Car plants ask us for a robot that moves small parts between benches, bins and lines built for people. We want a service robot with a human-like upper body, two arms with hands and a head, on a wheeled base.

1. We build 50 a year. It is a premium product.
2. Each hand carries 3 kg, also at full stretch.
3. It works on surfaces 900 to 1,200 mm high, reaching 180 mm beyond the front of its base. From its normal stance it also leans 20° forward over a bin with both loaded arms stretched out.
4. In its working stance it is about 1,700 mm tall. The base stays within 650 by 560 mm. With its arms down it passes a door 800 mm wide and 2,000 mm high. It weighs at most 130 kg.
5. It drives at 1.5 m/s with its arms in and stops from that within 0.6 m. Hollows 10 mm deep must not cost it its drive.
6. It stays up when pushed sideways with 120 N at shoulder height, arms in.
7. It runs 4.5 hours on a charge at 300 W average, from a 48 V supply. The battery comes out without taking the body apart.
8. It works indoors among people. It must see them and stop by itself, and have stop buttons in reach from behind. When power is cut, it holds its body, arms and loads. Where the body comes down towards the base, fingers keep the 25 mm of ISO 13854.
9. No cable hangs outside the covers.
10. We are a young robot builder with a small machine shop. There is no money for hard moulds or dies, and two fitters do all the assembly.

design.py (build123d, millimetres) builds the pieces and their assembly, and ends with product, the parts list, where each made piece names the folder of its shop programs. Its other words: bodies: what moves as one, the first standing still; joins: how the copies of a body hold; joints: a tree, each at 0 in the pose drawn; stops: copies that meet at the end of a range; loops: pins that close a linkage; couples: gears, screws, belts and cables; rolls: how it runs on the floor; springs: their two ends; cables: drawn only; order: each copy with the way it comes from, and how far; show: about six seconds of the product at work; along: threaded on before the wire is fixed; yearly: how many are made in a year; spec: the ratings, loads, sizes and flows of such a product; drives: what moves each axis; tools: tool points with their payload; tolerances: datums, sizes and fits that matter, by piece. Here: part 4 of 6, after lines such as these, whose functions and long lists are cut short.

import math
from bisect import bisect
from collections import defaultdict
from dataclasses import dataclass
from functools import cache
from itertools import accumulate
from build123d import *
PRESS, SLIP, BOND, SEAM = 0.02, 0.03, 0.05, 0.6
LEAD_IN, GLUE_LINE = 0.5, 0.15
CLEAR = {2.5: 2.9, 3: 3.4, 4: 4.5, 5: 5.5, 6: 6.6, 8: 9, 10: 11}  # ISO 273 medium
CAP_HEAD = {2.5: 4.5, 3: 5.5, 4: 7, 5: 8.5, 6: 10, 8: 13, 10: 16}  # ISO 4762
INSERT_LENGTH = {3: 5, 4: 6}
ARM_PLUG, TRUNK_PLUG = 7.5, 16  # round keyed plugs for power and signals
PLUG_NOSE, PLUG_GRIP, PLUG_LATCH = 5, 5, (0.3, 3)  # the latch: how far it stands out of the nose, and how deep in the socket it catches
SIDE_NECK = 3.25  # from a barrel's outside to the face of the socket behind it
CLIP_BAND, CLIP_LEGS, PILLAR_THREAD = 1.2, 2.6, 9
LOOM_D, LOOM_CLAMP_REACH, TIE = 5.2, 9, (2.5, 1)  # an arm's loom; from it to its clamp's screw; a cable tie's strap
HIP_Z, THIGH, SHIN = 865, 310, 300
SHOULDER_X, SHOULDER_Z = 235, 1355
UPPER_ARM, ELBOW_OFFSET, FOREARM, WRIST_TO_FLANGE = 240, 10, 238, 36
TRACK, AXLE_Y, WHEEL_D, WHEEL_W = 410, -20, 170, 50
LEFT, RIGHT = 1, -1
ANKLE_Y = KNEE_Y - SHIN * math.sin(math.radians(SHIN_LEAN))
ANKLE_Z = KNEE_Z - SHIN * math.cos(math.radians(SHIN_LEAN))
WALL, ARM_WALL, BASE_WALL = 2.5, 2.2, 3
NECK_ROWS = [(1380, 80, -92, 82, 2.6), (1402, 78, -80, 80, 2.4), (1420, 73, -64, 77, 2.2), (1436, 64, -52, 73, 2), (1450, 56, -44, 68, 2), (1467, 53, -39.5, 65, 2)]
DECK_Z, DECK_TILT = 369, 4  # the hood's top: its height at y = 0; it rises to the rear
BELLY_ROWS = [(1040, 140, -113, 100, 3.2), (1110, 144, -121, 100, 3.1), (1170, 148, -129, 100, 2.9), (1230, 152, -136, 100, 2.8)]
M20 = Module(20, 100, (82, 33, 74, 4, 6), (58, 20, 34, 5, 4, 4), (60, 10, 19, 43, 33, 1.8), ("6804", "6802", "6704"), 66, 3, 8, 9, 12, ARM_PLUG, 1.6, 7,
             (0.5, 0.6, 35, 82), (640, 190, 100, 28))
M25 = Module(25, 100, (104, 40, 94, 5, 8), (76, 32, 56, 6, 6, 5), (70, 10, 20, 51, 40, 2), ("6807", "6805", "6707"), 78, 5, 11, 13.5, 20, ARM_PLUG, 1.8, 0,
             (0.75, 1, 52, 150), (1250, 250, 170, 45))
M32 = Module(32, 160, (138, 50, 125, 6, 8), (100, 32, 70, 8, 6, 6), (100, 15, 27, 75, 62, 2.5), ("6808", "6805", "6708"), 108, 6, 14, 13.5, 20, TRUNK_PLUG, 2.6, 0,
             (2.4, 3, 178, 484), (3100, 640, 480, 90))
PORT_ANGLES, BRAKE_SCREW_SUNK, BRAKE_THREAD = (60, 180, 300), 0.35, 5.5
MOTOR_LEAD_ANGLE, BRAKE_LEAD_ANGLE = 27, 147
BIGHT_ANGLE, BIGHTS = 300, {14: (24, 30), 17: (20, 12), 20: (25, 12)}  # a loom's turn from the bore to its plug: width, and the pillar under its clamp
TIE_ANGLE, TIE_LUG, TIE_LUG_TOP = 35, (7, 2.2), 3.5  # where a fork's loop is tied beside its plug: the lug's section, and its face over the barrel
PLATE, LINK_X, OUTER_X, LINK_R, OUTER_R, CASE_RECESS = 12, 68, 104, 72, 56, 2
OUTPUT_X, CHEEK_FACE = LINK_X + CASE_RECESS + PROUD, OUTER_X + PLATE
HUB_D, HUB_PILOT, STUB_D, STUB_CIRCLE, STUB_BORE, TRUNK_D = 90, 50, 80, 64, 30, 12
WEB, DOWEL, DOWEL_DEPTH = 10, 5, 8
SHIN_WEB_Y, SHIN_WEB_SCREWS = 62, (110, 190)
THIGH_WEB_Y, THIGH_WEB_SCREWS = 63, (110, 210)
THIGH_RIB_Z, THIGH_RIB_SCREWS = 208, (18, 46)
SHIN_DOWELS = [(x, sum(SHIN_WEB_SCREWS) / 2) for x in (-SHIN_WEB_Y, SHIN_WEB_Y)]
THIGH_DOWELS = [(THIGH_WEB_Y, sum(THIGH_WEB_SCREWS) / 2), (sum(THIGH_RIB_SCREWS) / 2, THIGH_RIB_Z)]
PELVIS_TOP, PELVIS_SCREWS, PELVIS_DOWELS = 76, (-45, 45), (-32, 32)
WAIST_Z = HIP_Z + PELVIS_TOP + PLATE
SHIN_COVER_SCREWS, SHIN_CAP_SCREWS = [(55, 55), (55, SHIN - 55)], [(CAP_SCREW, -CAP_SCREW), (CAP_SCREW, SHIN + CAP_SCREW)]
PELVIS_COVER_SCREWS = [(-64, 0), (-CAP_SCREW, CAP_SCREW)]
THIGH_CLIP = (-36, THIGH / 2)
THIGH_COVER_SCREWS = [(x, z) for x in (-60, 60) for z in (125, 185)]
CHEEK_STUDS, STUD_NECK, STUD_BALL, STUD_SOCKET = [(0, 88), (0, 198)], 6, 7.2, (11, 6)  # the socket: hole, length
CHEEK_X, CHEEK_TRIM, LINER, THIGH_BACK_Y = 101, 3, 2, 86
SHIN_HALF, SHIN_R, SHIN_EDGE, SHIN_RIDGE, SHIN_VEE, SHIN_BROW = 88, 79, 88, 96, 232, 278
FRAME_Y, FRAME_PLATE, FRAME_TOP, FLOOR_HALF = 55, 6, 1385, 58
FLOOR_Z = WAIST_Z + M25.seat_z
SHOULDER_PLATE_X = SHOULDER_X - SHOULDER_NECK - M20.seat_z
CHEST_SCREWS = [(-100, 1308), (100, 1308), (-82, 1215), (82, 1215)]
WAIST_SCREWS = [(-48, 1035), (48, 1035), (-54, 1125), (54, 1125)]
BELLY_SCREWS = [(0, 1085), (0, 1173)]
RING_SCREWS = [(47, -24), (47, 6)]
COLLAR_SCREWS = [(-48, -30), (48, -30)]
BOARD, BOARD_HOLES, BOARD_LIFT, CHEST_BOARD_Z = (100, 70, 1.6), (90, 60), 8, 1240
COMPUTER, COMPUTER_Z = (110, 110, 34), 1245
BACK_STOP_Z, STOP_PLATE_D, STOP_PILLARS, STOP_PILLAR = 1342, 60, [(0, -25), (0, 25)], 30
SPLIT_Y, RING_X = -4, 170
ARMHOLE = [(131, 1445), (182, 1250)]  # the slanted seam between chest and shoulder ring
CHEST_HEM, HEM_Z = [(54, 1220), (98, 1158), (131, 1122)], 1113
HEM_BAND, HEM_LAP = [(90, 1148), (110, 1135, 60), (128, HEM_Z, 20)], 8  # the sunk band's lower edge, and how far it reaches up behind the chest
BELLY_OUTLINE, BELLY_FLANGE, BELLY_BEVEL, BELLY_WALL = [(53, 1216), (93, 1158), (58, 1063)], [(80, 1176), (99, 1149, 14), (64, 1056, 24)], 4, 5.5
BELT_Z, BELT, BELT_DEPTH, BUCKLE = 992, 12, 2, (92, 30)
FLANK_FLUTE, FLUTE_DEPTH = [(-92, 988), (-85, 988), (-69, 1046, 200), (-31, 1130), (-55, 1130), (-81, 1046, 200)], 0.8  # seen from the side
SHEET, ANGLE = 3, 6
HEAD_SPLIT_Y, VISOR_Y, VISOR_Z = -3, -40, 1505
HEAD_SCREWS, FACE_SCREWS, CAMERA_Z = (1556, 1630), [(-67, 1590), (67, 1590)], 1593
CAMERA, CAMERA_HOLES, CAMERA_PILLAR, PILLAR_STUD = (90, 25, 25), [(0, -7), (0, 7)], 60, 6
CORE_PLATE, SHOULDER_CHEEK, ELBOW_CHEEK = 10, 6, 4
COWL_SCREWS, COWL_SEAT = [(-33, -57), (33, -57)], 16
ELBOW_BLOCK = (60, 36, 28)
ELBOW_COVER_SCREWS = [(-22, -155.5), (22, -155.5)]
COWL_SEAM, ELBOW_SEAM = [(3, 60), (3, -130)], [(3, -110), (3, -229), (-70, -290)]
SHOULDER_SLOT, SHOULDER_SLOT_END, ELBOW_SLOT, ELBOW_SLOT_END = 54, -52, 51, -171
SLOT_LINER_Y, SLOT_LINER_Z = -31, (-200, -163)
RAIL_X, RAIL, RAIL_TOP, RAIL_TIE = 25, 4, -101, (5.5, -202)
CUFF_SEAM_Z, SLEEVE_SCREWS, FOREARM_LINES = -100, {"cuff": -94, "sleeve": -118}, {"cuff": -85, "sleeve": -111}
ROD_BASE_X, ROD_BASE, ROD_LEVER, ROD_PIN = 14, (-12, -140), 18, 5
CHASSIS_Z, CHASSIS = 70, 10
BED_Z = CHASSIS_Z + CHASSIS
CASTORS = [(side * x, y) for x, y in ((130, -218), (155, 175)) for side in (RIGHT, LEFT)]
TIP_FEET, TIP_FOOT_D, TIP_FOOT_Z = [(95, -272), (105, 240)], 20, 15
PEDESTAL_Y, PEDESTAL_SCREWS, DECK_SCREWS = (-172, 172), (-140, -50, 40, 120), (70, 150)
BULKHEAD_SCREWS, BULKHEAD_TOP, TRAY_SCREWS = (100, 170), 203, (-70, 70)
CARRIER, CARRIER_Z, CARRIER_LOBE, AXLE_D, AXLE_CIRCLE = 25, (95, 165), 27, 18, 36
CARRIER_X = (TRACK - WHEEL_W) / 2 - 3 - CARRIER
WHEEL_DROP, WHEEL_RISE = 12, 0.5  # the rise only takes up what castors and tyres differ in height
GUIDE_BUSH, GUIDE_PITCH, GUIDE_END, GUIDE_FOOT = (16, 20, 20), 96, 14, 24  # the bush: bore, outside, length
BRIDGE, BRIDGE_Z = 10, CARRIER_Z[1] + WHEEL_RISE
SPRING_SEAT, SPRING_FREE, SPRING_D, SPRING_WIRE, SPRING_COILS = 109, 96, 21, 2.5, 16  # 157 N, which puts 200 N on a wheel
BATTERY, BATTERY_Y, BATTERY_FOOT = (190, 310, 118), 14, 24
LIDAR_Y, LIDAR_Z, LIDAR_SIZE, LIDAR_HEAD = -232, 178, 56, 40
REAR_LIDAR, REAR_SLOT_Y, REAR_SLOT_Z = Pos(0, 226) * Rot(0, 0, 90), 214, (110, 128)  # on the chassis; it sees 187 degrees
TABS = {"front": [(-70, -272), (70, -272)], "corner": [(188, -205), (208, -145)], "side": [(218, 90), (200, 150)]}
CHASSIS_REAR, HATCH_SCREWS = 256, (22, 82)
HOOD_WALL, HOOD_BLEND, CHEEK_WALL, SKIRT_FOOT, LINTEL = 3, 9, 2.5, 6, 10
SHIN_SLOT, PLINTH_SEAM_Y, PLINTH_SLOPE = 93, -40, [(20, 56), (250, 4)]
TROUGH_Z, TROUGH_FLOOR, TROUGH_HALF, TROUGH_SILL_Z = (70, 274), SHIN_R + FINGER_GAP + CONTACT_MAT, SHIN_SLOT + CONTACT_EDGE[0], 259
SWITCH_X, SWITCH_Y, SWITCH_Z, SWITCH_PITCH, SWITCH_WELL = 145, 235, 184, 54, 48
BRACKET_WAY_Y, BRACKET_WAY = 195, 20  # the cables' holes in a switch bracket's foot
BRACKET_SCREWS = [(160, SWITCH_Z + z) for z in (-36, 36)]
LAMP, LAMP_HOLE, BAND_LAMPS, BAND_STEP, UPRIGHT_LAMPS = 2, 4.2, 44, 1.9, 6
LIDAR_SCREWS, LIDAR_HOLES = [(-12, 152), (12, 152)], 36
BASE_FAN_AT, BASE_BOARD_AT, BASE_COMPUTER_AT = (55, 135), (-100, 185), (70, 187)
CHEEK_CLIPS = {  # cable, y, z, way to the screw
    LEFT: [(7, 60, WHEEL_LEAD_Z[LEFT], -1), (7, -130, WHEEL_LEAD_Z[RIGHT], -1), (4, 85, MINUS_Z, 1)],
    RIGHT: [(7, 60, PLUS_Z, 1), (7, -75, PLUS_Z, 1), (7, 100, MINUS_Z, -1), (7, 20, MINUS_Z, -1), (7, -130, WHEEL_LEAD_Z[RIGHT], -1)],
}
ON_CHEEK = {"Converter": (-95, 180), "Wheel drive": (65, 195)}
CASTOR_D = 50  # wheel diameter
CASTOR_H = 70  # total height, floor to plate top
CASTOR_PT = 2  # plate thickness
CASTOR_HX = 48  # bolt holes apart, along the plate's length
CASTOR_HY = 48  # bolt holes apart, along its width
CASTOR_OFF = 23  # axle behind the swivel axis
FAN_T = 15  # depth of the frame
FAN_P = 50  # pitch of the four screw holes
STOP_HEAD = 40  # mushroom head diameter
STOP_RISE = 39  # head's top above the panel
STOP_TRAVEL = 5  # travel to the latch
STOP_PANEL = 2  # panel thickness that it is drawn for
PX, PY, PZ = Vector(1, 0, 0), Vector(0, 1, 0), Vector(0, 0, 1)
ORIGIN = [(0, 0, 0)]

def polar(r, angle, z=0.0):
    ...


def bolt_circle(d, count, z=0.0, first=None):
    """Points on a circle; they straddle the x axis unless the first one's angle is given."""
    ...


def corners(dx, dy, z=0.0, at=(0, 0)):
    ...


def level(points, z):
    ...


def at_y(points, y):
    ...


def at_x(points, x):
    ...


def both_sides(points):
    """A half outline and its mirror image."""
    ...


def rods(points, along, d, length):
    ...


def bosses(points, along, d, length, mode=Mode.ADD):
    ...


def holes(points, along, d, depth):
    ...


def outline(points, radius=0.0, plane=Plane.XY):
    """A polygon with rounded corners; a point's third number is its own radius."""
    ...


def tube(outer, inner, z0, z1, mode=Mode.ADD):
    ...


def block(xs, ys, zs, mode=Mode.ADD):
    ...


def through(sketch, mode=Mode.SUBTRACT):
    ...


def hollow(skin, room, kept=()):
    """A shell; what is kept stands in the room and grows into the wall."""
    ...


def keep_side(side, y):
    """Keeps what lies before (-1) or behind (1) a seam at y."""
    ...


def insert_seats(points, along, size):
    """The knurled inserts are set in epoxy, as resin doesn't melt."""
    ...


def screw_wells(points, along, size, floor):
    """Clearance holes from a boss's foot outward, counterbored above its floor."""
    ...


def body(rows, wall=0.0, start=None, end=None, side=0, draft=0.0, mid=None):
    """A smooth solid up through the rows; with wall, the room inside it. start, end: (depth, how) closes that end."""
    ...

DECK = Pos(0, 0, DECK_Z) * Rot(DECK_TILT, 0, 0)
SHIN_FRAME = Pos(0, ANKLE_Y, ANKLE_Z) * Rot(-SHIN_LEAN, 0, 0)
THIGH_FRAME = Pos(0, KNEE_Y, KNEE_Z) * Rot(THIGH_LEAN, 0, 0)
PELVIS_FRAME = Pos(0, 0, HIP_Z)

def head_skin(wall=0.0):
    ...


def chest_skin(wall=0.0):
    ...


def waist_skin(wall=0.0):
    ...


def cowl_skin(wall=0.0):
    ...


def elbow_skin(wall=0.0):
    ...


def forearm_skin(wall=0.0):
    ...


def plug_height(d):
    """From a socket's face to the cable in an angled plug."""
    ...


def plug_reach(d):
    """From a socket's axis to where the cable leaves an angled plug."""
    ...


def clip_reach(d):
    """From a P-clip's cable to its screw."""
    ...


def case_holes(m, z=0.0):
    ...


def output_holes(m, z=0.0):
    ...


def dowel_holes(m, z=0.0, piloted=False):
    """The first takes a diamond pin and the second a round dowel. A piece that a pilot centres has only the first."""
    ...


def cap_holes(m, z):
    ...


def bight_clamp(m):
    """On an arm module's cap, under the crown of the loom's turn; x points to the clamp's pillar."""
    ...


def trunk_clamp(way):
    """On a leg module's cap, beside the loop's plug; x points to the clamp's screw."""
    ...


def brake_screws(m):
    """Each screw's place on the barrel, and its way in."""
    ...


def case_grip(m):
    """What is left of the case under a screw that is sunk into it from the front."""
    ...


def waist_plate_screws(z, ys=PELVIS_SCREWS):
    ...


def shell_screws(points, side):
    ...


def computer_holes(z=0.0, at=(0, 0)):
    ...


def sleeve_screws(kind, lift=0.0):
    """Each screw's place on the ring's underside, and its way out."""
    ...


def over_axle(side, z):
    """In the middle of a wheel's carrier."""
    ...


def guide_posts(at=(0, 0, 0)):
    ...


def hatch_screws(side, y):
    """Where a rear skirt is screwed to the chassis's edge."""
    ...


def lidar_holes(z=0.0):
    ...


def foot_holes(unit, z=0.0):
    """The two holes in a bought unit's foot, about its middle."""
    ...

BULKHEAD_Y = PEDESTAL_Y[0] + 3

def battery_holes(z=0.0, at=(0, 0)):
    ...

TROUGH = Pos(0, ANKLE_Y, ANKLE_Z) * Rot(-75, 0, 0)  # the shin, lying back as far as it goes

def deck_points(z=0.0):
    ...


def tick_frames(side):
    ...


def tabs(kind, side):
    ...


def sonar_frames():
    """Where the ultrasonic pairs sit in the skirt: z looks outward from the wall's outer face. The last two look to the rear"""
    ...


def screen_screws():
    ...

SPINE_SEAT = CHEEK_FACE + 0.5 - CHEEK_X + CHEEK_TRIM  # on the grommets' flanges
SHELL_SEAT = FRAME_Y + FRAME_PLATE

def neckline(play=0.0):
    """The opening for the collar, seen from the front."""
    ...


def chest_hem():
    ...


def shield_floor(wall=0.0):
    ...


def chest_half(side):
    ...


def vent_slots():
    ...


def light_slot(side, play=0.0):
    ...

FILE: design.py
def outlet_slots():
    with BuildSketch() as slots:
        with Locations((0, COMPUTER_Z + 40)), GridLocations(0, 9, 1, 5):
            SlotOverall(90, 4)
    return slots.sketch


def make_chest_shell():
    with BuildPart() as shell:
        chest_half(-1)
        through(Plane.YZ * vent_slots())
        for side in (LEFT, RIGHT):
            through(Plane.XZ * light_slot(side))
    return shell.part


def make_hem_band(side):
    """Bonded behind the chest's hem, it runs from the belly plate's flange round to the side seam."""
    with BuildPart() as band:
        with BuildSketch(Plane.XZ.offset(SEAM / 2 - SPLIT_Y)):
            add(outline(both_sides([*chest_hem(), (200, 1000)])))
            offset(amount=HEM_LAP)
            add(outline(both_sides([(45, 1205), *HEM_BAND, (250, HEM_Z), (250, 900)])), mode=Mode.SUBTRACT)
            for rim in belly_outlines():
                add(offset(rim, SEAM, mode=Mode.PRIVATE), mode=Mode.SUBTRACT)
            with Locations((SEAM / 2, HEM_Z)):
                Rectangle(200, 200, align=Align.MIN, mode=Mode.INTERSECT)
        extrude(amount=200, dir=-PY)
        add(chest_skin(WALL + 0.1), mode=Mode.INTERSECT)
        add(chest_skin(WALL + LINER), mode=Mode.SUBTRACT)
        if side == RIGHT:
            mirror(about=Plane.YZ, mode=Mode.REPLACE)
    return band.part


def make_chest_light(side):
    with BuildPart() as light:
        hollow(shield_floor(), shield_floor(WALL))
        extrude(Plane.XZ * light_slot(side, 0.2), 200, mode=Mode.INTERSECT)
    return light.part


def make_chest_lamp(side):  # a flexible strip, drawn as it is stuck behind its light
    with BuildPart() as lamp:
        extrude(Plane.XZ * light_slot(side, -6), 200)
        add(shield_floor(WALL + 0.1), mode=Mode.INTERSECT)
        add(Pos(0, LAMP, 0) * shield_floor(WALL + 0.1), mode=Mode.SUBTRACT)
    return lamp.part


def make_back_shell():
    with BuildPart() as shell:
        chest_half(1)
        holes(at_y(shell_screws(CHEST_SCREWS, 1), 0), PY, CAP_HEAD[4] + 1.5, 150)
        through(Plane.XZ * outlet_slots())
        holes([(0, 0, BACK_STOP_Z)], PY, STOP_HEAD + 2, 150)
    return shell.part


def make_shell_mount(side):  # bonded into the chest or back shell
    seats = at_y(shell_screws(CHEST_SCREWS, side), side * SHELL_SEAT)
    (x1, _, z1), (x0, _, z0) = seats[1::2]
    with BuildPart() as mount:
        bosses(seats, PY * side, 16, 90)
        arch = both_sides([(x1 + 3, z1 + 3), (x0 + 3, z0), (x0 - 3, z0), (x1 - 4, z1 - 3)])
        extrude(outline(arch, plane=Plane.XZ.offset(-side * (SHELL_SEAT + 8))), -side * 8)
        add(chest_skin(WALL + 0.1), mode=Mode.INTERSECT)
        if side < 0:
            insert_seats(seats, -PY, 4)
        else:
            screw_wells(seats, PY, 4, 4)
    return mount.part

@cache
def whole_shoulder_ring():
    (x0, z0), (x1, z1) = ARMHOLE
    seats = [(SHOULDER_PLATE_X, y, SHOULDER_Z + z) for y, z in both_sides(RING_SCREWS)]
    with BuildPart() as ring:
        end_wall = Solid.make_box(40, 300, 300, Plane((RING_X - WALL, -150, SHOULDER_Z - 150)))
        hollow(chest_skin(), chest_skin(WALL), [end_wall])
        apron = z0 + (z1 - z0) * (RING_X - WALL - x0 - SEAM) / (x1 - x0)
        through(outline([(x0 + SEAM, z0), (x1 + SEAM, z1), (x1 + SEAM + WALL, z1), (RING_X, apron), (RING_X, z0)], plane=Plane.XZ), Mode.INTERSECT)
        holes([(0, 0, SHOULDER_Z)], PX, M20.output[0] + 12, 200)
        bosses(seats, PX, 10, RING_X - 1 - SHOULDER_PLATE_X)
        screw_wells(seats, PX, 3, 4)
    return ring.part


def make_shoulder_ring(side, half):  # in halves, so that it comes off round the arm
    with BuildPart() as ring:
        add(whole_shoulder_ring())
        if side == RIGHT:
            mirror(about=Plane.YZ, mode=Mode.REPLACE)
        keep_side(half, SPLIT_Y)
    return ring.part


def make_collar():
    seats = level(COLLAR_SCREWS, FRAME_TOP)
    with BuildPart() as collar:
        add(chest_skin())
        add(body(NECK_ROWS))
        posts = rods(seats, PZ, 9, 70)
        add(extrude(Plane.XZ * neckline(SEAM), 150, both=True, mode=Mode.PRIVATE).fuse(*posts), mode=Mode.INTERSECT)
        for room in (body(NECK_ROWS, ARM_WALL), chest_skin(WALL)):
            add(room.cut(*posts), mode=Mode.SUBTRACT)
        insert_seats(seats, PZ, 3)
    return collar.part


def belly_outlines():
    """The foot of the belly plate's bevel, and the flange round its lower half."""
    return outline(both_sides(BELLY_OUTLINE), 20), outline(both_sides(BELLY_FLANGE))


def belly_rim(inset, lift):
    """The six-sided outline, laid on the belly's face and lifted forward off it."""
    with BuildSketch() as flat:
        add(belly_outlines()[0])
        if inset:
            offset(amount=-inset)
    rim = flat.sketch.wire()
    first = rim.param_at_point((0, BELLY_OUTLINE[0][1] - inset, 0))
    way = 1 if rim.tangent_at(first).X > 0 else -1
    points = []
    for x, z, _ in (rim @ ((first + way * k / 60) % 1) for k in range(60)):
        k = bisect([row[0] for row in BELLY_ROWS], z)
        t = (z - BELLY_ROWS[k - 1][0]) / (BELLY_ROWS[k][0] - BELLY_ROWS[k - 1][0])
        _, half, front, back, n = (a + (b - a) * t for a, b in zip(BELLY_ROWS[k - 1], BELLY_ROWS[k]))
        points.append(Vector(x, (front + back) / 2 - (back - front) / 2 * (1 - abs(x / half) ** n) ** (1 / n) - lift, z))
    return points


def make_belly_plate():
    seats = at_y(BELLY_SCREWS, -SHELL_SEAT)
    edge, face = belly_rim(0, -BELLY_BEVEL), belly_rim(12, 1)
    rims = [[Vector(p.X, -50, p.Z) for p in edge], edge, face, [Vector(p.X, -160, p.Z) for p in face]]
    with BuildPart() as flange:
        hollow(body(BELLY_ROWS, BELLY_BEVEL + 0.3), body(BELLY_ROWS, BELLY_WALL + 0.5))
        extrude(Plane.XZ * belly_outlines()[1], 200, dir=-PY, mode=Mode.INTERSECT)
    with BuildPart() as plate:
        hollow(body(BELLY_ROWS), body(BELLY_ROWS, BELLY_WALL), rods(seats, -PY, 13, 90))
        bevel = Solid.make_loft([Wire(Edge.make_spline(rim, periodic=True, parameters=list(range(61)))) for rim in rims], ruled=True)
        add(bevel, mode=Mode.INTERSECT)
        add(flange.part)
        insert_seats(seats, -PY, 4)
    return plate.part


def waist_half(side):
    seats = at_y(shell_screws(WAIST_SCREWS, side), side * SHELL_SEAT)
    backing = Solid.make_box(400, 400, BUCKLE[1] + 2 * WALL, Plane((-200, -200, BELT_Z - BUCKLE[1] / 2 - WALL))).cut(waist_skin(WALL + BELT_DEPTH))
    hollow(waist_skin(), waist_skin(WALL).cut(backing), rods(seats, PY * side, 13, 90))
    keep_side(side, SPLIT_Y)
    with BuildSketch(Plane.XZ) as groove:  # the belt is a sunk band, which frames a buckle at the front
        with Locations((0, BELT_Z)):
            Rectangle(300, BELT, align=(Align.CENTER, Align.MAX))
            if side < 0:
                RectangleRounded(*BUCKLE, 9)
                RectangleRounded(*(size - 8 for size in BUCKLE), 5, mode=Mode.SUBTRACT)
    add(extrude(groove.sketch, 150, both=True, mode=Mode.PRIVATE).cut(waist_skin(BELT_DEPTH)), mode=Mode.SUBTRACT)
    return seats


def make_waist_front():
    with BuildPart() as shell:
        insert_seats(waist_half(-1), -PY, 4)
        holes(at_y(BELLY_SCREWS[:1], 0), -PY, 15, 150)
        flutes = extrude(outline(FLANK_FLUTE, plane=Plane.YZ), 150, both=True, mode=Mode.PRIVATE)  # one slants down each flank to the belt
        add(flutes.cut(waist_skin(FLUTE_DEPTH)), mode=Mode.SUBTRACT)
    return shell.part


def make_waist_back():
    with BuildPart() as shell:
        screw_wells(waist_half(1), PY, 4, 4)
    return shell.part


# ======== Head shells
def visor_edge(grow):
    return outline([(-130, VISOR_Z - 7 - grow), (VISOR_Y - 8 + grow, VISOR_Z + 9 - grow, 10 + grow), (VISOR_Y + grow, 1600), (VISOR_Y + grow, 1720), (-130, 1720)], plane=Plane.YZ)


def make_visor():
    with BuildPart() as visor:
        hollow(head_skin(), head_skin(WALL))
        through(visor_edge(0), Mode.INTERSECT)
    return visor.part


CAMERA_FRAME = Location(Plane((0, HEAD_SPLIT_Y - CAMERA_PILLAR, CAMERA_Z), x_dir=PX, z_dir=-PY))


def make_camera_hood():
    """Closes the gap from the camera to the visor, so that no light comes back off its inside"""
    width, height, depth = CAMERA
    with BuildPart() as hood:
        with BuildSketch(Plane(CAMERA_FRAME).offset(depth - 10)):
            SlotOverall(width + 2 * LINER, height + 2 * LINER)
            SlotOverall(width + GLUE_LINE, height + GLUE_LINE, mode=Mode.SUBTRACT)
        extrude(amount=40)
        add(head_skin(WALL + SEAM), mode=Mode.INTERSECT)
    return hood.part


def face_lugs():
    return [Solid.make_box(30, 22, 11, Plane((x - 15 + math.copysign(9.5, x), HEAD_SPLIT_Y - 11, z - 5.5))) for x, z in FACE_SCREWS]


def make_head_front():
    with BuildPart() as shell:
        hollow(head_skin(), head_skin(WALL), face_lugs())
        block((-100, 100), (-150, HEAD_SPLIT_Y), (1400, 1750), Mode.INTERSECT)
        through(visor_edge(0.1))
        insert_seats(at_y(FACE_SCREWS, HEAD_SPLIT_Y), -PY, 3)
    return shell.part


def make_head_back():
    seats = [(0, HEAD_SPLIT_Y + ANGLE, z) for z in HEAD_SCREWS]
    with BuildPart() as shell:
        hollow(head_skin(), head_skin(WALL), [*face_lugs(), *rods(seats, PY, 16, 110)])
        block((-100, 100), (HEAD_SPLIT_Y, 150), (1400, 1750), Mode.INTERSECT)
        insert_seats(seats, PY, 3)
        screw_wells(at_y(FACE_SCREWS, HEAD_SPLIT_Y), PY, 3, 5)
    return shell.part


# ======== Arm covers, about the shoulder's or the elbow's centre
def arm_half(skin, side, screws, seat, seam):
    """The front half takes inserts, the back half the screws."""
    seats = at_y(screws, side * seat)
    hollow(skin(), skin(ARM_WALL), rods(seats, PY * side, 8 if side < 0 else 9, 60))
    through(outline([*((y + side * SEAM / 2, z) for y, z in seam), (side * 100, seam[-1][1]), (side * 100, seam[0][1])], plane=Plane.YZ), Mode.INTERSECT)
    if side < 0:
        insert_seats(seats, -PY, 3)
    else:
        screw_wells(seats, PY, 3, 3.5)


def make_cowl(side):
    with BuildPart() as cowl:
        arm_half(cowl_skin, side, COWL_SCREWS, COWL_SEAT, COWL_SEAM)
        through(outline(both_sides([(SHOULDER_SLOT / 2, SHOULDER_SLOT_END), (SHOULDER_SLOT / 2, 80)]), 14, Plane.YZ))
    return cowl.part


def make_elbow_cover(side):
    with BuildPart() as cover:
        arm_half(elbow_skin, side, ELBOW_COVER_SCREWS, ELBOW_BLOCK[1] / 2, ELBOW_SEAM)
        top = ELBOW_SLOT_END if side < 0 else -UPPER_ARM - 12
        through(outline(both_sides([(ELBOW_SLOT / 2, top), (ELBOW_SLOT / 2, -320)]), 9, Plane.XZ))
    return cover.part


def make_slot_liner():
    """The black wall at the back of the elbow's slot; the loom's slack lies behind it."""
    with BuildPart() as liner:
        block((-60, 60), (SLOT_LINER_Y - LINER, SLOT_LINER_Y), SLOT_LINER_Z)
        add(elbow_skin(ARM_WALL + 0.1), mode=Mode.INTERSECT)
    return liner.part


def make_core_cover(m, slot, ways):
    """The black drum that shows in a fork's slot, in its module's coordinates. The fork's loop is tied to the lug on the side (1, -1) where it is plugged in."""
    middle, lip_z = (m.length + 1) / 2, m.seat_z + CORE_PLATE
    with BuildPart() as cover:
        tube(m.case[0] + 6, m.case[0] + 1.5, middle - slot / 2 + 2, middle + slot / 2 - 2)
        tube(m.case[0] + 2, m.barrel + 1, lip_z, lip_z + 2)
        block((-60, 0), (-m.case[0] / 3, m.case[0] / 3), (0, m.length), Mode.SUBTRACT)
        holes(core_cover_screws(m, lip_z), PZ, CLEAR[3], 2)
        (width, depth), face, drum = TIE_LUG, m.barrel / 2 + TIE_LUG_TOP, m.case[0] / 2 + 1.5
        eye_z = m.port_z - width / 2
        lug = [(face - depth, lip_z + 1), (drum, lip_z + 1), (drum, eye_z - 5), (face, eye_z - 2), (face, eye_z + width), (face - depth, eye_z + width)]
        for turn in (Rot(0, 0, way * TIE_ANGLE) for way in ways):
            extrude(turn * outline(lug, plane=Plane.XZ), 4.5, both=True)
            with Locations(turn * Pos(face - depth / 2, 0, eye_z)):
                Box(2 * depth, TIE[0] + 0.5, TIE[1] + 0.5, align=(Align.CENTER, Align.CENTER, Align.MAX), mode=Mode.SUBTRACT)
    return cover.part


def core_cover_screws(m, z):
    return [polar(m.case[2] / 2, angle, z) for angle in (-60, 60)]


def forearm_shell(kind, zs):
    seats = sleeve_screws(kind, 0.1)
    hollow(forearm_skin(), forearm_skin(2), [rod for at, way in seats for rod in rods([at], way, 9, 20)])
    block((-60, 60), (-60, 60), zs, Mode.INTERSECT)
    add(rods([(0, 0, FOREARM_LINES[kind])], PZ, 100, 1)[0].cut(forearm_skin(0.5)), mode=Mode.SUBTRACT)
    for at, way in seats:
        screw_wells([at], way, 3, 1.9)


def make_forearm_cuff():
    with BuildPart() as cuff:
        forearm_shell("cuff", (CUFF_SEAM_Z + SEAM / 2, 0))
    return cuff.part


def make_forearm_sleeve():
    with BuildPart() as sleeve:
        forearm_shell("sleeve", (-300, CUFF_SEAM_Z - SEAM / 2))
        extrude(outline(both_sides([(RAIL_X + 0.2, -138), (RAIL_X + 0.2, -300)]), 10, Plane.XZ), 60, mode=Mode.SUBTRACT)
        tongues = [(-60, 0), (-60, -196), (-17, -206, 10), (-5, -242, 5), (8, -242, 5), (22, -214, 20), (60, -196), (60, 0)]
        through(outline(tongues, plane=Plane.YZ), Mode.INTERSECT)
        holes([(-50, *ROD_BASE)], PX, CLEAR[6], 100)  # for the punch and the anvil that press the actuators' pin in and out
    return sleeve.part


# ======== Where each copy stands, what it moves with, and how it goes in
PLACES, BODIES, HARDWARE, FITTED, PLUGS, STUBS = defaultdict(list), defaultdict(list, base=[]), {}, {}, {}, {}
JOINS, JOINTS, DRIVES, COUPLES, LOOPS, STOPS, SPRINGS, TOOLS, CABLES = ([] for _ in range(9))
STANDARDS = {"Cap": "ISO4762", "Button": "ISO7380", "Countersunk": "ISO10642"}
SIDES = {LEFT: "left", RIGHT: "right"}
WORLD = Location()


def facing(at, z_dir, x_dir=None):
    return Location(Plane(at, x_dir=x_dir, z_dir=z_dir) if x_dir else Plane(at, z_dir=z_dir))


def spot(frame, point=(0, 0, 0)):
    return [round(v, 4) for v in (frame * Pos(point)).position]


def heading(frame, way):
    return [round(v, 7) for v in (frame * Pos(way)).position - frame.position]


def copy(piece, link, place):
    PLACES[piece].append(place)
    BODIES[link].append(f"{piece}-{len(PLACES[piece])}")
    return BODIES[link][-1]


def join(a, b, how):
    JOINS.append([a, b, how])


def hinge(name, on, moves, frame, axis, limits=None, pose=0, **more):
    """limits count from the straight position, in which pose is 0."""
    span = {"range": [limit - pose for limit in limits]} if limits else {}
    JOINTS.append({"name": name, "type": "hinge", "on": on, "moves": moves, "at": spot(frame), "axis": heading(frame, axis), **span, **more})


def drive(joint, by, rated, peak, speed, brake=False, **more):
    DRIVES.append({"joint": joint, "by": by, "rated": rated, "peak": peak, "speed": speed, "brake": brake, **more})


class Bench:
    """The steps of one sub-assembly. Places, and the ways that pieces come from, are given in a frame."""

    def __init__(self, name):
        self.name, self.steps = name, []

    def put(self, copies, frame=None, way=None, travel=0):
        """way is a direction, or a list of moves from the place outward."""
        step = {"put": list(copies)}
        if isinstance(way, list):
            step["path"] = [heading(frame, move) for move in way]
        elif travel:
            step.update({"from": heading(frame, way), "travel": travel})
        self.steps.append(step)
        return copies

    def fit(self, piece, link, frame, place=WORLD, way=None, travel=0):
        return self.put([copy(piece, link, frame * place)], frame, way, travel)[0]

    def mount(self, other, frame=None, way=None, travel=0):
        self.steps.append({"group": other.name, "steps": other.steps})
        self.put(["@" + other.name], frame, way, travel)

    def hardware(self, piece, bought, link, frame, points, way, travel, finish="steel", **more):
        HARDWARE[piece] = {"bought": bought, "finish": finish, **more}
        return self.put([copy(piece, link, frame * facing(p, way)) for p in points], frame, way, travel)

    def screws(self, kind, size, length, link, frame, points, way, reach=2):
        """Each has a locking patch on its thread. reach: how far out it starts, beyond its own length."""
        return self.hardware(f"{kind} screw M{size}x{length}", f"{STANDARDS[kind]} M{size}x{length}", link, frame, points, way, length + reach, "blackened steel")

    def dowels(self, d, length, host, link, frame, points, way):
        pins = self.hardware(f"Dowel {d}x{length}", f"hardened dowel pin {d} m6 x {length}, steel, ISO 8734", link, frame, points, way, length + 5, "ground steel",
                             material="hardened steel, 60 HRC", grams=round(0.0061 * d * d * length, 1))
        for pin in pins:
            join(pin, host, "press")
        return pins

    def diamond_pin(self, m, length, host, link, frame, way=-PZ):
        """Its head stands out of the host along the frame's z, with its lands along module m's bolt circle."""
        d, piece = m.output[5], f"Diamond pin {m.output[5]}x{length}"
        HARDWARE[piece] = {"bought": f"hardened diamond locating pin, shank {d} m6, head {d - SLIP:g}, {length} long, steel", "finish": "ground steel",
                           "material": "hardened steel, 60 HRC", "grams": round(0.0055 * d * d * length, 1)}
        join(self.fit(piece, link, frame, facing(dowel_holes(m, d)[0], -PZ, PX), way, length + 5), host, "press")

    def grommets(self, hole, bore, length, host, link, frame, points, way, travel=None):
        for grommet in self.hardware(f"Grommet {hole:g}x{bore:g}x{length:g}", f"slit sleeve grommet, {hole:g} mm hole, bore {bore:g}, {length:g} long", link, frame, points, way,
                                     travel or length + 2, "black rubber", material="rubber", grams=round(0.001 * (hole**2 - bore**2) * (length + 2), 2)):
            join(grommet, host, "press")  # sold oversize, drawn as squeezed

    def clip(self, d, link, frame, length=10):
        """The frame stands on the face under the cable, with its x toward the screw."""
        HARDWARE[f"Cable clip {d}"] = {"bought": f"nylon P-clip {d} mm, 10 wide, M4, black", "material": "pa6", "finish": "black plastic", "grams": 0.35 + d / 20}
        self.fit(f"Cable clip {d}", link, frame, way=PZ, travel=3)
        self.screws("Button", 4, length, link, frame, [(clip_reach(d), 0, CLIP_LEGS)], PZ)

    def tie(self, piece, host, link, place):
        join(self.fit(piece, link, place), host, "tie")
        self.steps[-1]["in_place"] = "tied"

    def plug(self, piece, host, link, place, key, mouth=(0, 0, PLUG_GRIP), lift=PLUG_NOSE + 1, aside=0):
        join(self.fit(piece, link, place, way=[PZ * lift, PY * aside] if aside else PZ, travel=lift), host, "snap")
        PLUGS[key] = (link, place, [mouth])

    def bearing(self, name, inner_link, outer_link, frame, place, way, travel):
        rings = [copy(f"Bearing {name} {ring} ring", link, frame * place) for ring, link in (("inner", inner_link), ("outer", outer_link))]
        return self.put(rings, frame, way, travel)


def with_inserts(piece, link, frame, size, points, way):
    """A printed piece with its threaded inserts, which come in from way."""
    bench = Bench(f"{piece.lower()} {len(PLACES[piece]) + 1}")
    bench.first = bench.fit(piece, link, frame)
    for insert in bench.hardware(f"Insert M{size}", f"INSERT M{size}x{INSERT_LENGTH[size]}", link, frame, points, way, 10, "brass"):
        join(insert, bench.first, "glue")
    return bench


def joint_module(m, joint, case, output, frame, speed):
    """Builds a module from the reducer backward. case and output are the links that its two sides belong to.
    All behind the motor comes out for service: cap and drive lift off, the code rings are pulled, and brake and shield slide out."""
    bench, spindle, motor, lid = (Bench(f"{joint} {part}") for part in ("module", "spindle", "motor", "cap"))
    rotor_link = f"{joint} rotor"

    def stack(*parts):
        return bench.put([copy(f"{piece} {m.size}", link, frame) for piece, link in parts], frame, PZ, m.length + 10 if bench.steps else 0)

    _, flange, wave, _ = stack(("Reducer case", case), ("Reducer output", output), ("Wave generator", rotor_link), ("Shaft seal", rotor_link))
    (output_shaft,) = stack(("Output shaft", output))
    rotor_shaft = spindle.fit(f"Rotor shaft {m.size}", rotor_link, frame)
    rotor = spindle.fit(f"Rotor {m.size}", rotor_link, frame, way=PZ, travel=m.length)
    housing = motor.fit(f"Housing {m.size}", case, frame)
    inner, outer = motor.bearing(m.bearings[0], rotor_link, case, frame, Pos(0, 0, m.front_z), PZ, m.length)
    stator = motor.fit(f"Stator {m.size}", case, frame, way=PZ, travel=m.length)
    motor.mount(spindle, frame, PZ, m.length)
    bench.mount(motor, frame, PZ, m.length + 10)
    back_end = Bench(f"{joint} end shield")
    shield = back_end.fit(f"End shield {m.size}", case, frame)
    back_end.grommets(m.lead_way, round(m.lead_way - 1.2, 1), m.brake_z - m.shield_z, shield, case, frame, [polar(m.lead_r, MOTOR_LEAD_ANGLE, m.shield_z)], -PZ, m.length)
    bench.mount(back_end, frame, PZ, m.length + 10)
    tail_inner, _ = bench.bearing(m.bearings[2], rotor_link, case, frame, Pos(0, 0, m.tail_z), PZ, m.length)
    stack(("Wave washer", case))
    stack(("Brake", case), ("Brake disc", rotor_link))
    for at, way in brake_screws(m):
        bench.screws("Countersunk", 3, 6 if m.size < 25 else 8, case, frame, [Vector(at) + way * BRAKE_SCREW_SUNK], -way)
    (motor_ring,), (output_ring,), (board,) = stack(("Motor encoder ring", rotor_link)), stack(("Output encoder ring", output)), stack(("Servo drive", case))
    cap = lid.fit(f"End cap {m.size}", case, frame)
    _, rear_outer = lid.bearing(m.bearings[1], output, case, frame, Pos(0, 0, m.cap_z), -PZ, 15)  # the loose bearing: it slides on the output shaft
    bench.mount(lid, frame, PZ, 25)
    bench.screws("Countersunk", 3, 20 if m.size < 25 else 28, case, frame, cap_holes(m, m.length), PZ)
    for host, rings in ((rotor_shaft, (wave, inner, rotor, tail_inner)), (output_shaft, [flange]), (housing, (stator, outer)), (cap, [rear_outer])):
        for ring in rings:
            join(ring, host, "glue")  # retaining compound
    join(motor_ring, rotor_shaft, "glue")  # a light press, made sure by a weak retaining compound that a puller breaks
    join(output_ring, output_shaft, "press")
    hinge(rotor_link, case, rotor_link, frame, PZ)
    COUPLES.append({"follows": rotor_link, "drive": joint, "ratio": -m.ratio, "between": [wave, flange], "unit": True})
    drive(joint, [stator, rotor], *m.torques[2:], speed, brake=True)
    FITTED[joint] = (m, case, frame, board)
    return bench


def add_plug(bench, joint, name, angle, toward=None, side=False, aside=0):
    """Pushes a loom's plug into the drive's socket at that angle, through the cap or the barrel's side.
    An angled plug leads off toward a direction of the module's frame, and may come from so far aside."""
    m, link, frame, board = FITTED[joint]
    at, out = (polar(m.barrel / 2, angle, m.port_z), Vector(polar(1, angle))) if side else (polar(m.port_circle / 2, angle, m.length), PZ)
    place = frame * facing(at, out, toward)
    piece = "Trunk plug" if m.plug == TRUNK_PLUG else "Angled arm plug" if side else "Arm plug"
    mouth = (plug_reach(m.plug), 0, plug_height(m.plug)) if toward else (0, 0, PLUG_GRIP)
    bench.plug(piece, board, link, place, (joint, name), mouth, PLUG_NOSE + SIDE_NECK * side + 0.8, aside)


def add_bight(bench, joint, name):
    """The loom that twists in a module's bore is clamped over the cap, which holds it off the shaft and keeps the twist from its plug."""
    m, link, frame, _ = FITTED[joint]
    seat, length = frame * bight_clamp(m), BIGHTS[m.size][1]
    bench.fit(f"Clamp pillar {length} long", link, seat, Pos(LOOM_CLAMP_REACH, 0), PZ, 15)
    bench.fit("Loom clamp", link, seat, Pos(0, 0, length), PZ, 10)
    bench.screws("Button", 3, 8, link, seat, [(LOOM_CLAMP_REACH, 0, length + CLIP_LEGS)], PZ)
    add_plug(bench, joint, name, BIGHT_ANGLE)


def add_fork_loop(bench, joint, way, cover):
    """Plugs a fork's loop in on that side (1, -1), and ties it to the cover's lug."""
    m, link, frame, _ = FITTED[joint]
    add_plug(bench, joint, "loop", way * PORT_ANGLES[0], polar(1, way * (PORT_ANGLES[0] - 90)), side=True)
    bench.tie("Lug tie", cover, link, frame * Rot(0, 0, way * TIE_ANGLE) * facing((m.barrel / 2 + TIE_LUG_TOP, 0, m.port_z), PY, PZ))


def seat_module(bench, m, joint, case, output, frame, speed):
    """Slides a module's barrel into its ring, and screws its case down from the front."""
    bench.mount(joint_module(m, joint, case, output, frame, speed), frame, -PZ, m.length + 10)
    bench.screws("Cap", m.case[3], {14: 16, 17: 20, 20: 25, 25: 35}[m.size], case, frame, case_holes(m, m.case[1] - case_grip(m)), -PZ)


def output_dowels(bench, m, host, link, frame, length):
    """A host without a pilot has a dowel and a diamond pin, driven in through it until they stand in the output's holes."""
    bench.dowels(m.output[5], length, host, link, frame, dowel_holes(m, m.output[5])[1:], -PZ)
    bench.diamond_pin(m, length, host, link, frame)


# ---- Leg
def side_plate(x, side, thickness=PLATE):
    """The place of a side plate whose inner face is x from the middle."""
    return facing((x if side == LEFT else -x - thickness, 0, 0), PX, PY)


LEG_MODULE = facing((OUTPUT_X, 0, 0), -PX, PY)
KNEE_FRAME, HIP_FRAME = SHIN_FRAME * Pos(0, 0, SHIN), THIGH_FRAME * Pos(0, 0, THIGH)
ANKLE_FRAME = Pos(0, ANKLE_Y, ANKLE_Z)
WAIST_MODULE = Pos(0, 0, WAIST_Z)


def turn_output(m, frame):
    """The last module's output stands turned with the link that it carries."""
    PLACES[f"Reducer output {m.size}"][-1] = frame


def leg_drive(bench, joint, link, outer_link, frame, outer_frame, speed, onward):
    """onward: the socket of the loom that stays on this link, and the angle that it leads off at."""
    bench.mount(joint_module(M32, joint, link, outer_link, frame * LEG_MODULE, speed), frame, -PX, 40)
    turn_output(M32, outer_frame * LEG_MODULE)
    bench.screws("Cap", 6, 65, link, frame * LEG_MODULE, case_holes(M32, M32.seat_z), PZ)
    add_plug(bench, joint, "link", onward[0], polar(1, onward[1]))
    seat = frame * LEG_MODULE * trunk_clamp(loop_way(joint))
    bench.fit("Trunk clamp", link, seat, way=PZ, travel=10)
    bench.screws("Button", 4, 10, link, seat, [(clip_reach(TRUNK_D), 0, CLIP_LEGS)], PZ)


def loop_way(joint):
    """The way that a leg drive's loop leaves its plug, along the module's y."""
    return -1 if joint == "knee" else 1


def add_leg_loop(bench, joint):
    """Once the joint is closed, the plug is threaded on its side through the stub's bore and out at the front.
    It goes back along the plate's channel and is pushed home, and the clamp is shut on its loom."""
    add_plug(bench, joint, "loop", PORT_ANGLES[1], PY * loop_way(joint), aside=120 * loop_way(joint))
    stub, link, frame = STUBS[joint]
    bench.grommets(STUB_BORE, STUB_BORE - 6, 6, stub, link, frame, [(-OUTER_X - 4, 0, 0)], -PX, 20)  # the trunk turns freely in it


def idler_plate(piece, link, frame, joints):
    """The right side plate with an idler bearing for each (outer link, height); gives the bench and the inner rings."""
    bench, rings = Bench(piece.lower()), []
    plate = bench.fit(piece, link, frame, side_plate(LINK_X, RIGHT))
    for outer_link, z in joints:
        inner, outer = bench.bearing("6808", outer_link, link, frame, facing((-LINK_X - PLATE, 0, z), PX), -PX, 15)
        join(outer, plate, "glue")
        rings.append(inner)
    return bench, rings


def trunnions(bench, joint, link, frame, ring):
    unit = Bench(f"{joint} hub")
    hub = unit.fit("Output hub", link, frame, facing((OUTPUT_X, 0, 0), PX, PY))
    for face in (LEG_MODULE, facing((OUTER_X, 0, 0), PX, PY)):  # toward the reducer, and toward the side plate
        unit.diamond_pin(M32, 16, hub, link, frame * face, PZ)
    bench.mount(unit, frame, PX, 40)
    stub = bench.fit("Idler stub", link, frame, facing((-OUTER_X, 0, 0), PX, PY), -PX, 40)
    join(stub, ring, "glue")  # retaining compound
    STUBS[joint] = (stub, link, frame)


def trunnion_screws(bench, link, frame, side):
    face = frame * facing((side * (OUTER_X + PLATE), 0, 0), PX * side, PY)
    if side == LEFT:
        bench.screws("Cap", 8, 60, link, face, output_holes(M32), PZ)
    else:
        bench.screws("Cap", 6, 20, link, face, bolt_circle(STUB_CIRCLE, 4), PZ)


def build_shin():
    bench, frame = Bench("shin"), SHIN_FRAME
    bench.fit("Left shin plate", "shin", frame, side_plate(LINK_X, LEFT))
    leg_drive(bench, "ankle", "shin", "base", frame, ANKLE_FRAME, 45, (300, 270))
    leg_drive(bench, "knee", "shin", "thigh", KNEE_FRAME, THIGH_FRAME, 55, (60, 90))
    for way in (-1, 1):
        bench.fit("Shin web", "shin", frame, facing((0, way * SHIN_WEB_Y + WEB / 2, 0), -PY, PX), PY * way, 40)
    plate, (ankle_ring, knee_ring) = idler_plate("Right shin plate", "shin", frame, [("base", 0), ("thigh", SHIN)])
    bench.mount(plate, frame, -PX, 30)
    for side, name in SIDES.items():
        bench.dowels(DOWEL, 20, f"{name.title()} shin plate-1", "shin", frame, at_x(SHIN_DOWELS, side * (LINK_X - DOWEL_DEPTH)), PX * side)
        bench.screws("Button", 6, 25, "shin", frame, at_x(both_sides([(SHIN_WEB_Y, z) for z in SHIN_WEB_SCREWS]), side * (LINK_X + PLATE)), PX * side)
    trunnions(bench, "ankle", "base", ANKLE_FRAME, ankle_ring)
    return bench, knee_ring


def add_shin_covers(line):
    frame, half_turn = SHIN_FRAME, Rot(0, 0, 180)
    line.fit("Shin cap", "shin", frame, Rot(180, 0, 0), -PY, 90)
    line.fit("Shin cap", "shin", frame, half_turn * Rot(180, 0, 0), [(0, 35, 0), (0, 70, 35)])
    line.fit("Shin cap", "shin", KNEE_FRAME, half_turn, -PY, 100)
    line.fit("Shin cap", "shin", KNEE_FRAME, way=PY, travel=100)
    line.fit("Shin front cover", "shin", frame, way=-PY, travel=100)
    line.fit("Shin back cover", "shin", frame, way=PY, travel=100)
    for side in SIDES:
        line.screws("Countersunk", 4, 16, "shin", frame, at_x(both_sides(SHIN_COVER_SCREWS + SHIN_CAP_SCREWS), side * SHIN_HALF), PX * side, reach=40)


def add_pelvis_cover(bench, frame):
    bench.fit("Pelvis cover", "pelvis", frame, way=-PY, travel=100)
    for side in SIDES:
        bench.screws("Cap", 4, 12, "pelvis", frame, at_x(PELVIS_COVER_SCREWS, side * (LINK_X + PLATE + 4)), PX * side, reach=35)


def build_pelvis():
    waist = Bench("waist")
    waist.fit("Torso floor", "torso", Pos(0, 0, FLOOR_Z))
    seat_module(waist, M25, "waist", "torso", "pelvis", WAIST_MODULE, 90)
    add_plug(waist, "waist", "in", 60)
    seat = Bench("waist plate")
    plate = seat.fit("Waist plate", "pelvis", WAIST_MODULE, Pos(0, 0, -PLATE))
    seat.grommets(M25.bore, M25.bore - 4, 6, plate, "pelvis", WAIST_MODULE, ORIGIN, PZ)  # the trunk turns freely in it
    waist.mount(seat, WAIST_MODULE, -PZ, 20)
    output_dowels(waist, M25, plate, "pelvis", WAIST_MODULE, 16)
    waist.screws("Cap", 6, 20, "pelvis", WAIST_MODULE, output_holes(M25, -PLATE), -PZ)
    bench, frame = Bench("pelvis"), PELVIS_FRAME
    bench.fit("Left pelvis plate", "pelvis", frame, side_plate(LINK_X, LEFT))
    leg_drive(bench, "hip", "pelvis", "thigh", frame, HIP_FRAME, 55, (300, 225))
    bench.mount(waist, frame, PZ, 30)
    plate, (ring,) = idler_plate("Right pelvis plate", "pelvis", frame, [("thigh", 0)])
    bench.mount(plate, frame, -PX, 30)
    bench.dowels(DOWEL, 20, "Waist plate-1", "pelvis", frame, waist_plate_screws(PELVIS_TOP - DOWEL_DEPTH, PELVIS_DOWELS), PZ)
    bench.screws("Cap", 6, 16, "pelvis", frame, waist_plate_screws(PELVIS_TOP + PLATE / 2), PZ)
    add_pelvis_cover(bench, frame * Rot(0, 0, 180))
    trunnions(bench, "hip", "thigh", HIP_FRAME, ring)
    return bench


def add_thigh(line, knee_ring):
    frame = THIGH_FRAME
    web_screws = [*((THIGH_WEB_Y, z) for z in THIGH_WEB_SCREWS), *((y, THIGH_RIB_Z) for y in THIGH_RIB_SCREWS)]
    trunnions(line, "knee", "thigh", frame, knee_ring)
    for side in SIDES:
        liner = line.fit("Cheek liner", "thigh", frame, side_plate(OUTER_X - LINER, side, LINER), PX * side, 160)
        plate = line.fit(f"{SIDES[side].title()} thigh plate", "thigh", frame, side_plate(OUTER_X, side), PX * side, 160)
        join(liner, plate, "glue")
        trunnion_screws(line, "thigh", frame, side)
        if side == LEFT:
            line.mount(build_pelvis(), frame, -PX, 40)
            line.fit("Thigh web", "thigh", frame, facing((0, THIGH_WEB_Y + WEB / 2, 0), -PY, PX), -PX, 230)
            line.fit("Thigh rib", "thigh", frame, Pos(0, 0, THIGH_RIB_Z - WEB / 2), -PX, 230)
        trunnion_screws(line, "thigh", HIP_FRAME, side)
        line.dowels(DOWEL, 20, plate, "thigh", frame, at_x(THIGH_DOWELS, side * (OUTER_X - DOWEL_DEPTH)), PX * side)
        line.screws("Cap", 6, 25, "thigh", frame, at_x(web_screws, side * CHEEK_FACE), PX * side)
        line.grommets(STUD_SOCKET[0], STUD_NECK, STUD_SOCKET[1], plate, "thigh", frame, at_x(CHEEK_STUDS, side * CHEEK_FACE), PX * side)
    for joint in ("knee", "hip"):
        add_leg_loop(line, joint)
    line.clip(TRUNK_D, "thigh", frame * facing((-CHEEK_FACE, *THIGH_CLIP), -PX, -PY))
    add_pelvis_cover(line, PELVIS_FRAME)


def add_thigh_covers(line):
    frame = THIGH_FRAME
    add_cheeks(line)
    line.mount(with_inserts("Thigh front cover", "thigh", frame, 4, at_y(THIGH_COVER_SCREWS, THIGH_WEB_Y - WEB / 2), PY), frame, Vector(0, -1, -0.1).normalized(), 160)
    line.fit("Thigh back cover", "thigh", frame, way=PY, travel=60)
    line.screws("Cap", 4, 20, "thigh", frame, at_y(THIGH_COVER_SCREWS, THIGH_WEB_Y + WEB / 2 + 4), PY)


def add_cheeks(line):
    """Each is pushed on by hand: its ball studs snap through rubber grommets in the thigh plate."""
    for side in SIDES:
        frame, seats = THIGH_FRAME * Rot(0, 0, -90 * side) * Pos(0, CHEEK_X - CHEEK_TRIM, 0), at_y(CHEEK_STUDS, SPINE_SEAT)
        bench = with_inserts("Cheek spine", "thigh", frame, 4, seats, -PY)
        studs = bench.put([copy("Ball stud", "thigh", frame * facing(p, -PY)) for p in seats], frame, -PY, 10)
        join(bench.fit("Thigh cheek", "thigh", frame, way=PY, travel=60), bench.first, "glue")
        line.mount(bench, frame, PY, 60)
        for stud in studs:
            join(stud, stud.replace("Ball stud", f"Grommet {STUD_SOCKET[0]}x{STUD_NECK}x{STUD_SOCKET[1]}"), "snap")


# ---- Base
def wheel_frame(side):
    return facing((side * (CARRIER_X + CARRIER), AXLE_Y, WHEEL_D / 2), PX * side, PY)


def add_castors(line):
    for k, at in enumerate(CASTORS, 1):
        frame, fork, wheel = Pos(*at, CHASSIS_Z) * Rot(0, 0, -90), f"castor fork {k}", f"castor wheel {k}"
        line.put([copy("Castor plate", "base", frame), copy("Castor fork", fork, frame), copy("Castor wheel", wheel, frame)], frame, -PZ, 20)
        line.screws("Button", 6, 10, "base", frame, corners(CASTOR_HX, CASTOR_HY, -CASTOR_PT), -PZ)
        hinge(fork, "base", fork, frame, PZ)
        hinge(wheel, fork, wheel, frame * Pos(-CASTOR_OFF, 0, CASTOR_D / 2 - CASTOR_H), PY)
    line.put([copy("Safety foot", "base", Pos(*at, TIP_FOOT_Z)) for at in both_sides(TIP_FEET)], WORLD, -PZ, 10)
    line.screws("Cap", 8, 30, "base", WORLD, level(both_sides(TIP_FEET), BED_Z), PZ)


def add_wheel(line, side):
    """A drop suspension: on a level floor the carrier stands just under its stop, and the spring pushes the wheel down only into a hollow."""
    slider, wheel_link, axle = f"{SIDES[side]} wheel carrier", f"{SIDES[side]} wheel", wheel_frame(side)
    post, _ = line.put([copy("Guide post", "base", Pos(p)) for p in guide_posts(over_axle(side, BED_Z))], WORLD, PZ, 30)
    bench = Bench(wheel_link)
    carrier = bench.fit("Wheel carrier", slider, facing(over_axle(side, 0), PX, PY), Pos(0, 0, -CARRIER / 2))
    for z in (CARRIER_Z[0] + LEAD_IN, CARRIER_Z[1] - GUIDE_BUSH[2] - LEAD_IN):
        for bush in bench.put([copy("Guide bush", slider, Pos(p)) for p in guide_posts(over_axle(side, z))], WORLD, PZ, 80):
            join(bush, carrier, "press")
    unit = bench.put([copy("Hub motor", slider, axle), copy("Drive wheel", wheel_link, axle)], axle, PZ, 20)
    bench.screws("Cap", 6, 35, slider, axle, bolt_circle(AXLE_CIRCLE, 4, -CARRIER), -PZ)
    line.screws("Cap", 8, 30, "base", WORLD, guide_posts(over_axle(side, CHASSIS_Z)), -PZ)  # drawn tight once the carrier has lined the posts up
    line.mount(bench, WORLD, PZ, 180)
    spring = line.fit("Wheel spring", "base", Pos(over_axle(side, SPRING_SEAT)), way=PZ, travel=80)
    bridge = line.fit("Guide bridge", "base", Pos(over_axle(side, BRIDGE_Z)), way=PZ, travel=50)
    line.screws("Button", 6, 25, "base", WORLD, guide_posts(over_axle(side, BRIDGE_Z + BRIDGE)), PZ)
    JOINTS.append({"name": slider, "type": "slide", "on": "base", "moves": slider, "at": over_axle(side, sum(CARRIER_Z) / 2), "axis": list(PZ),
                   "range": [-WHEEL_DROP, WHEEL_RISE], "holds_by": "load"})  # the spring presses the wheel onto the floor
    hinge(wheel_link, slider, wheel_link, axle, PZ * side)
    drive(wheel_link, unit, 10, 25, 1010, brake=True)
    STOPS.extend({"joint": slider, "at": at, "between": [carrier, stop]} for at, stop in ((-WHEEL_DROP, post), (WHEEL_RISE, bridge)))
    SPRINGS.append({"copy": spring, "from": [slider, over_axle(side, SPRING_SEAT)], "to": ["base", over_axle(side, BRIDGE_Z)]})


def add_standoffs(bench, link, frame):
    bench.put([copy("Standoff", link, frame * Pos(p)) for p in corners(*BOARD_HOLES)], frame, PZ, 15)


def add_board(bench, piece, link, frame, way, reach=2):
    bench.fit(piece, link, frame, Pos(0, 0, BOARD_LIFT), way, 20)
    bench.screws("Button", 3, 6, link, frame, corners(*BOARD_HOLES, BOARD_LIFT + BOARD[2]), PZ, reach)

def add_unit(bench, piece, link, frame, points, length=10):
    bench.fit(piece, link, frame, way=PZ, travel=20)
    bench.screws("Cap", 4, length, link, frame, points, PZ)


def add_fan(bench, link, frame, length):
    rotor = f"{link} fan"
    bench.put([copy("Fan frame", link, frame), copy("Fan leads", link, frame), copy("Fan rotor", rotor, frame)], frame, PZ, 20)
    bench.screws("Cap", 4, length, link, frame, corners(FAN_P, FAN_P, FAN_T)[1:3], PZ)
    hinge(rotor, link, rotor, frame, PZ)


BASE_BOARD = facing((-CHEEK_FACE, *BASE_BOARD_AT), -PX, -PY)
CHEST_BOARD = facing((0, -FRAME_Y, CHEST_BOARD_Z), PY, -PX)


def build_pedestal():
    bench = Bench("pedestal")
    bench.fit("Left pedestal cheek", "base", side_plate(OUTER_X, LEFT))
    shin, knee_ring = build_shin()
    bench.mount(shin, WORLD, -PX, 30)
    trunnion_screws(bench, "base", ANKLE_FRAME, LEFT)
    bench.fit("Bulkhead", "base", WORLD, facing((0, BULKHEAD_Y + WEB, 0), -PY, PX), -PY, 30)
    bench.fit("Right pedestal cheek", "base", WORLD, side_plate(OUTER_X, RIGHT), -PX, 30)
    trunnion_screws(bench, "base", ANKLE_FRAME, RIGHT)
    add_leg_loop(bench, "ankle")
    for side in SIDES:
        bench.screws("Cap", 6, 25, "base", WORLD, [(side * CHEEK_FACE, BULKHEAD_Y + WEB / 2, z) for z in BULKHEAD_SCREWS], PX * side)
    for unit, at in ON_CHEEK.items():
        add_unit(bench, unit, "base", facing((CHEEK_FACE, *at), PX, PZ), foot_holes(unit, 3))
    add_unit(bench, "Computer", "base", facing((-CHEEK_FACE, *BASE_COMPUTER_AT), -PX, PZ), computer_holes(3))
    add_fan(bench, "base", facing(at_y([BASE_FAN_AT], BULKHEAD_Y)[0], -PY, PZ), 25)
    add_standoffs(bench, "base", BASE_BOARD)
    add_board(bench, "Base board", "base", BASE_BOARD, PZ)
    for side, clips in CHEEK_CLIPS.items():
        for d, y, z, way in clips:
            bench.clip(d, "base", facing((side * CHEEK_FACE, y, z), PX * side, PZ * way))
        add_switches(bench, side)
    scanner, frame = Bench("lidar"), Pos(0, LIDAR_Y, LIDAR_Z)
    scanner.fit("Lidar bracket", "base", facing((0, BULKHEAD_Y - 2 * SHEET, LIDAR_Z), -PZ, PY))
    scanner.fit("Lidar", "base", frame, way=PZ, travel=20)
    scanner.screws("Cap", 4, 10, "base", frame, lidar_holes(-SHEET), -PZ)
    bench.mount(scanner, WORLD, -PY, 30)
    bench.screws("Cap", 4, 10, "base", WORLD, at_y(LIDAR_SCREWS, BULKHEAD_Y - SHEET), -PY)
    return bench, knee_ring


def add_stop_button(bench, link, frame):
    head = f"{link} stop head"
    unit = bench.put([copy("Stop body", link, frame), copy("Stop head", head, frame)], frame, PZ, 50)
    bench.fit("Stop nut", link, frame, Pos(0, 0, STOP_PANEL - SHEET), -PZ, 45)
    bench.fit("Stop contacts", link, frame, way=-PZ, travel=10)
    JOINTS.append({"name": head, "type": "slide", "on": link, "moves": head, "at": spot(frame, (0, 0, STOP_RISE)), "axis": heading(frame, -PZ),
                   "range": [0, STOP_TRAVEL], "holds_by": unit})


def switch_frame(side, way):
    """On a switch bracket's face, at its upper hole (1), its lower one (-1) or between them."""
    return facing((side * SWITCH_X, SWITCH_Y, SWITCH_Z + way * SWITCH_PITCH / 2), PY, PX)


def add_switches(line, side):
    """Stop and start on the left; charging socket and battery isolator on the right."""
    bench, upper, lower = Bench(f"{SIDES[side]} switches"), switch_frame(side, 1), switch_frame(side, -1)
    bracket = bench.fit("Switch bracket", "base", facing((side * CHEEK_FACE, SWITCH_Y - 2 * SHEET, SWITCH_Z), PX * side, PY))
    ways = [(side * CHEEK_FACE, BRACKET_WAY_Y, frame.position.Z) for frame in ([lower] if side == LEFT else [lower, upper])]
    bench.grommets(BRACKET_WAY, BRACKET_WAY - 4, SHEET, bracket, "base", WORLD, ways, -PX * side)
    for piece, frame in [("Start button", lower)] if side == LEFT else [("Charging socket", upper), ("Isolator knob", lower)]:
        bench.fit(piece, "base", frame, way=PZ, travel=50)
        bench.fit("Panel nut", "base", frame, Pos(0, 0, -SHEET), -PZ, 45)
    if side == LEFT:
        add_stop_button(bench, "base", upper)
    else:
        bench.fit("Isolator contacts", "base", lower, way=-PZ, travel=10)
    line.mount(bench, WORLD, PY, 120)
    line.screws("Cap", 5, 12, "base", WORLD, at_x(BRACKET_SCREWS, side * (CHEEK_FACE + SHEET)), PX * side)


def add_skirt(line, piece, way, feet, sonars=()):
    bench = Bench(piece.lower())
    panel = bench.fit(piece, "base", WORLD)
    for k in sonars:
        join(bench.fit("Ultrasonic sensor", "base", sonar_frames()[k].location, way=-PZ, travel=15), panel, "glue")
    line.mount(bench, WORLD, way, 160)
    if feet:
        line.screws("Cap", 4, 12, "base", WORLD, level(feet, BED_Z + SKIRT_FOOT), PZ, reach=DECK_Z)


def add_base_covers(line):
    line.fit("Battery", "base", Pos(0, BATTERY_Y, BED_Z), way=PY, travel=430)
    line.screws("Cap", 6, 12, "base", WORLD, battery_holes(BED_Z + 3, (0, BATTERY_Y)), PZ)
    line.fit("Lidar", "base", Pos(0, 0, BED_Z), REAR_LIDAR, PY, 80)  # it comes off before the battery does
    line.screws("Cap", 4, 16, "base", REAR_LIDAR, lidar_holes(CHASSIS_Z), -PZ)
    add_skirt(line, "Front skirt", -PY, TABS["front"], (0, 1, 2))
    for side, name in SIDES.items():
        add_skirt(line, f"{name.title()} corner skirt", Vector(polar(1, -90 + 60 * side)), tabs("corner", side), [4 if side == LEFT else 3])
        add_skirt(line, f"{name.title()} side panel", PX * side, tabs("side", side))
        add_skirt(line, f"{name.title()} rear skirt", PY, [], [6 if side == LEFT else 5])
        line.screws("Cap", 4, 12, "base", WORLD, hatch_screws(side, CHASSIS_REAR + 4), PY, reach=20)
        line.screws("Button", 3, 8, "base", switch_frame(side, 0), [(0, 0, BASE_WALL)], PZ, reach=40)
    line.fit("Lidar tray", "base", Pos(0, 0, BULKHEAD_TOP), way=[(0, 0, 19), (0, -160, 0)])
    line.screws("Button", 4, 10, "base", WORLD, [(x, BULKHEAD_Y + WEB / 2, BULKHEAD_TOP + LINER) for x in TRAY_SCREWS], PZ)
    line.fit("Lidar screen", "base", WORLD, facing((0, PEDESTAL_Y[0], 0), -PY, PX), PZ, 60)
    line.screws("Button", 4, 10, "base", WORLD, at_y(screen_screws(), PEDESTAL_Y[0] - LINER), -PY)
    bench = Bench("hood")
    hood = bench.fit("Hood", "base", WORLD)
    join(bench.fit("Hood lamp", "base", WORLD, way=PY, travel=60), hood, "glue")
    join(bench.fit("Plinth nose", "base", DECK, Pos(0, 0, GLUE_LINE), PZ, 30), hood, "glue")
    for side, name in SIDES.items():
        for piece in ("light guide", "light bar"):
            join(bench.fit(f"{name.title()} {piece}", "base", WORLD, way=Vector(polar(1, -90 + 45 * side)), travel=60), hood, "glue")
        for frame in tick_frames(side):
            join(bench.fit("Light tick", "base", frame, way=PZ, travel=10), hood, "glue")
    line.mount(bench, WORLD, -PY, 450)
    line.fit("Hood tail", "base", WORLD, way=Plane(TROUGH).z_dir, travel=200)
    bench = Bench("plinth")
    trough = bench.fit("Trough", "base", TROUGH)
    join(bench.fit("Contact mat", "base", TROUGH, facing((0, TROUGH_FLOOR, 0), -PY, PX), -PY, 200), trough, "glue")
    for side, name in SIDES.items():
        wing = bench.fit(f"{name.title()} plinth wing", "base", DECK, way=PZ, travel=30)
        join(wing, trough, "glue")
        join(bench.fit("Contact edge", "base", DECK, Pos(side * (SHIN_SLOT + TROUGH_HALF) / 2, 0), Vector(0, 1, 1).normalized(), 60), wing, "glue")
    line.mount(bench, TROUGH, PZ, 340)
    line.screws("Cap", 4, 16, "base", DECK, deck_points(4), PZ, reach=60)
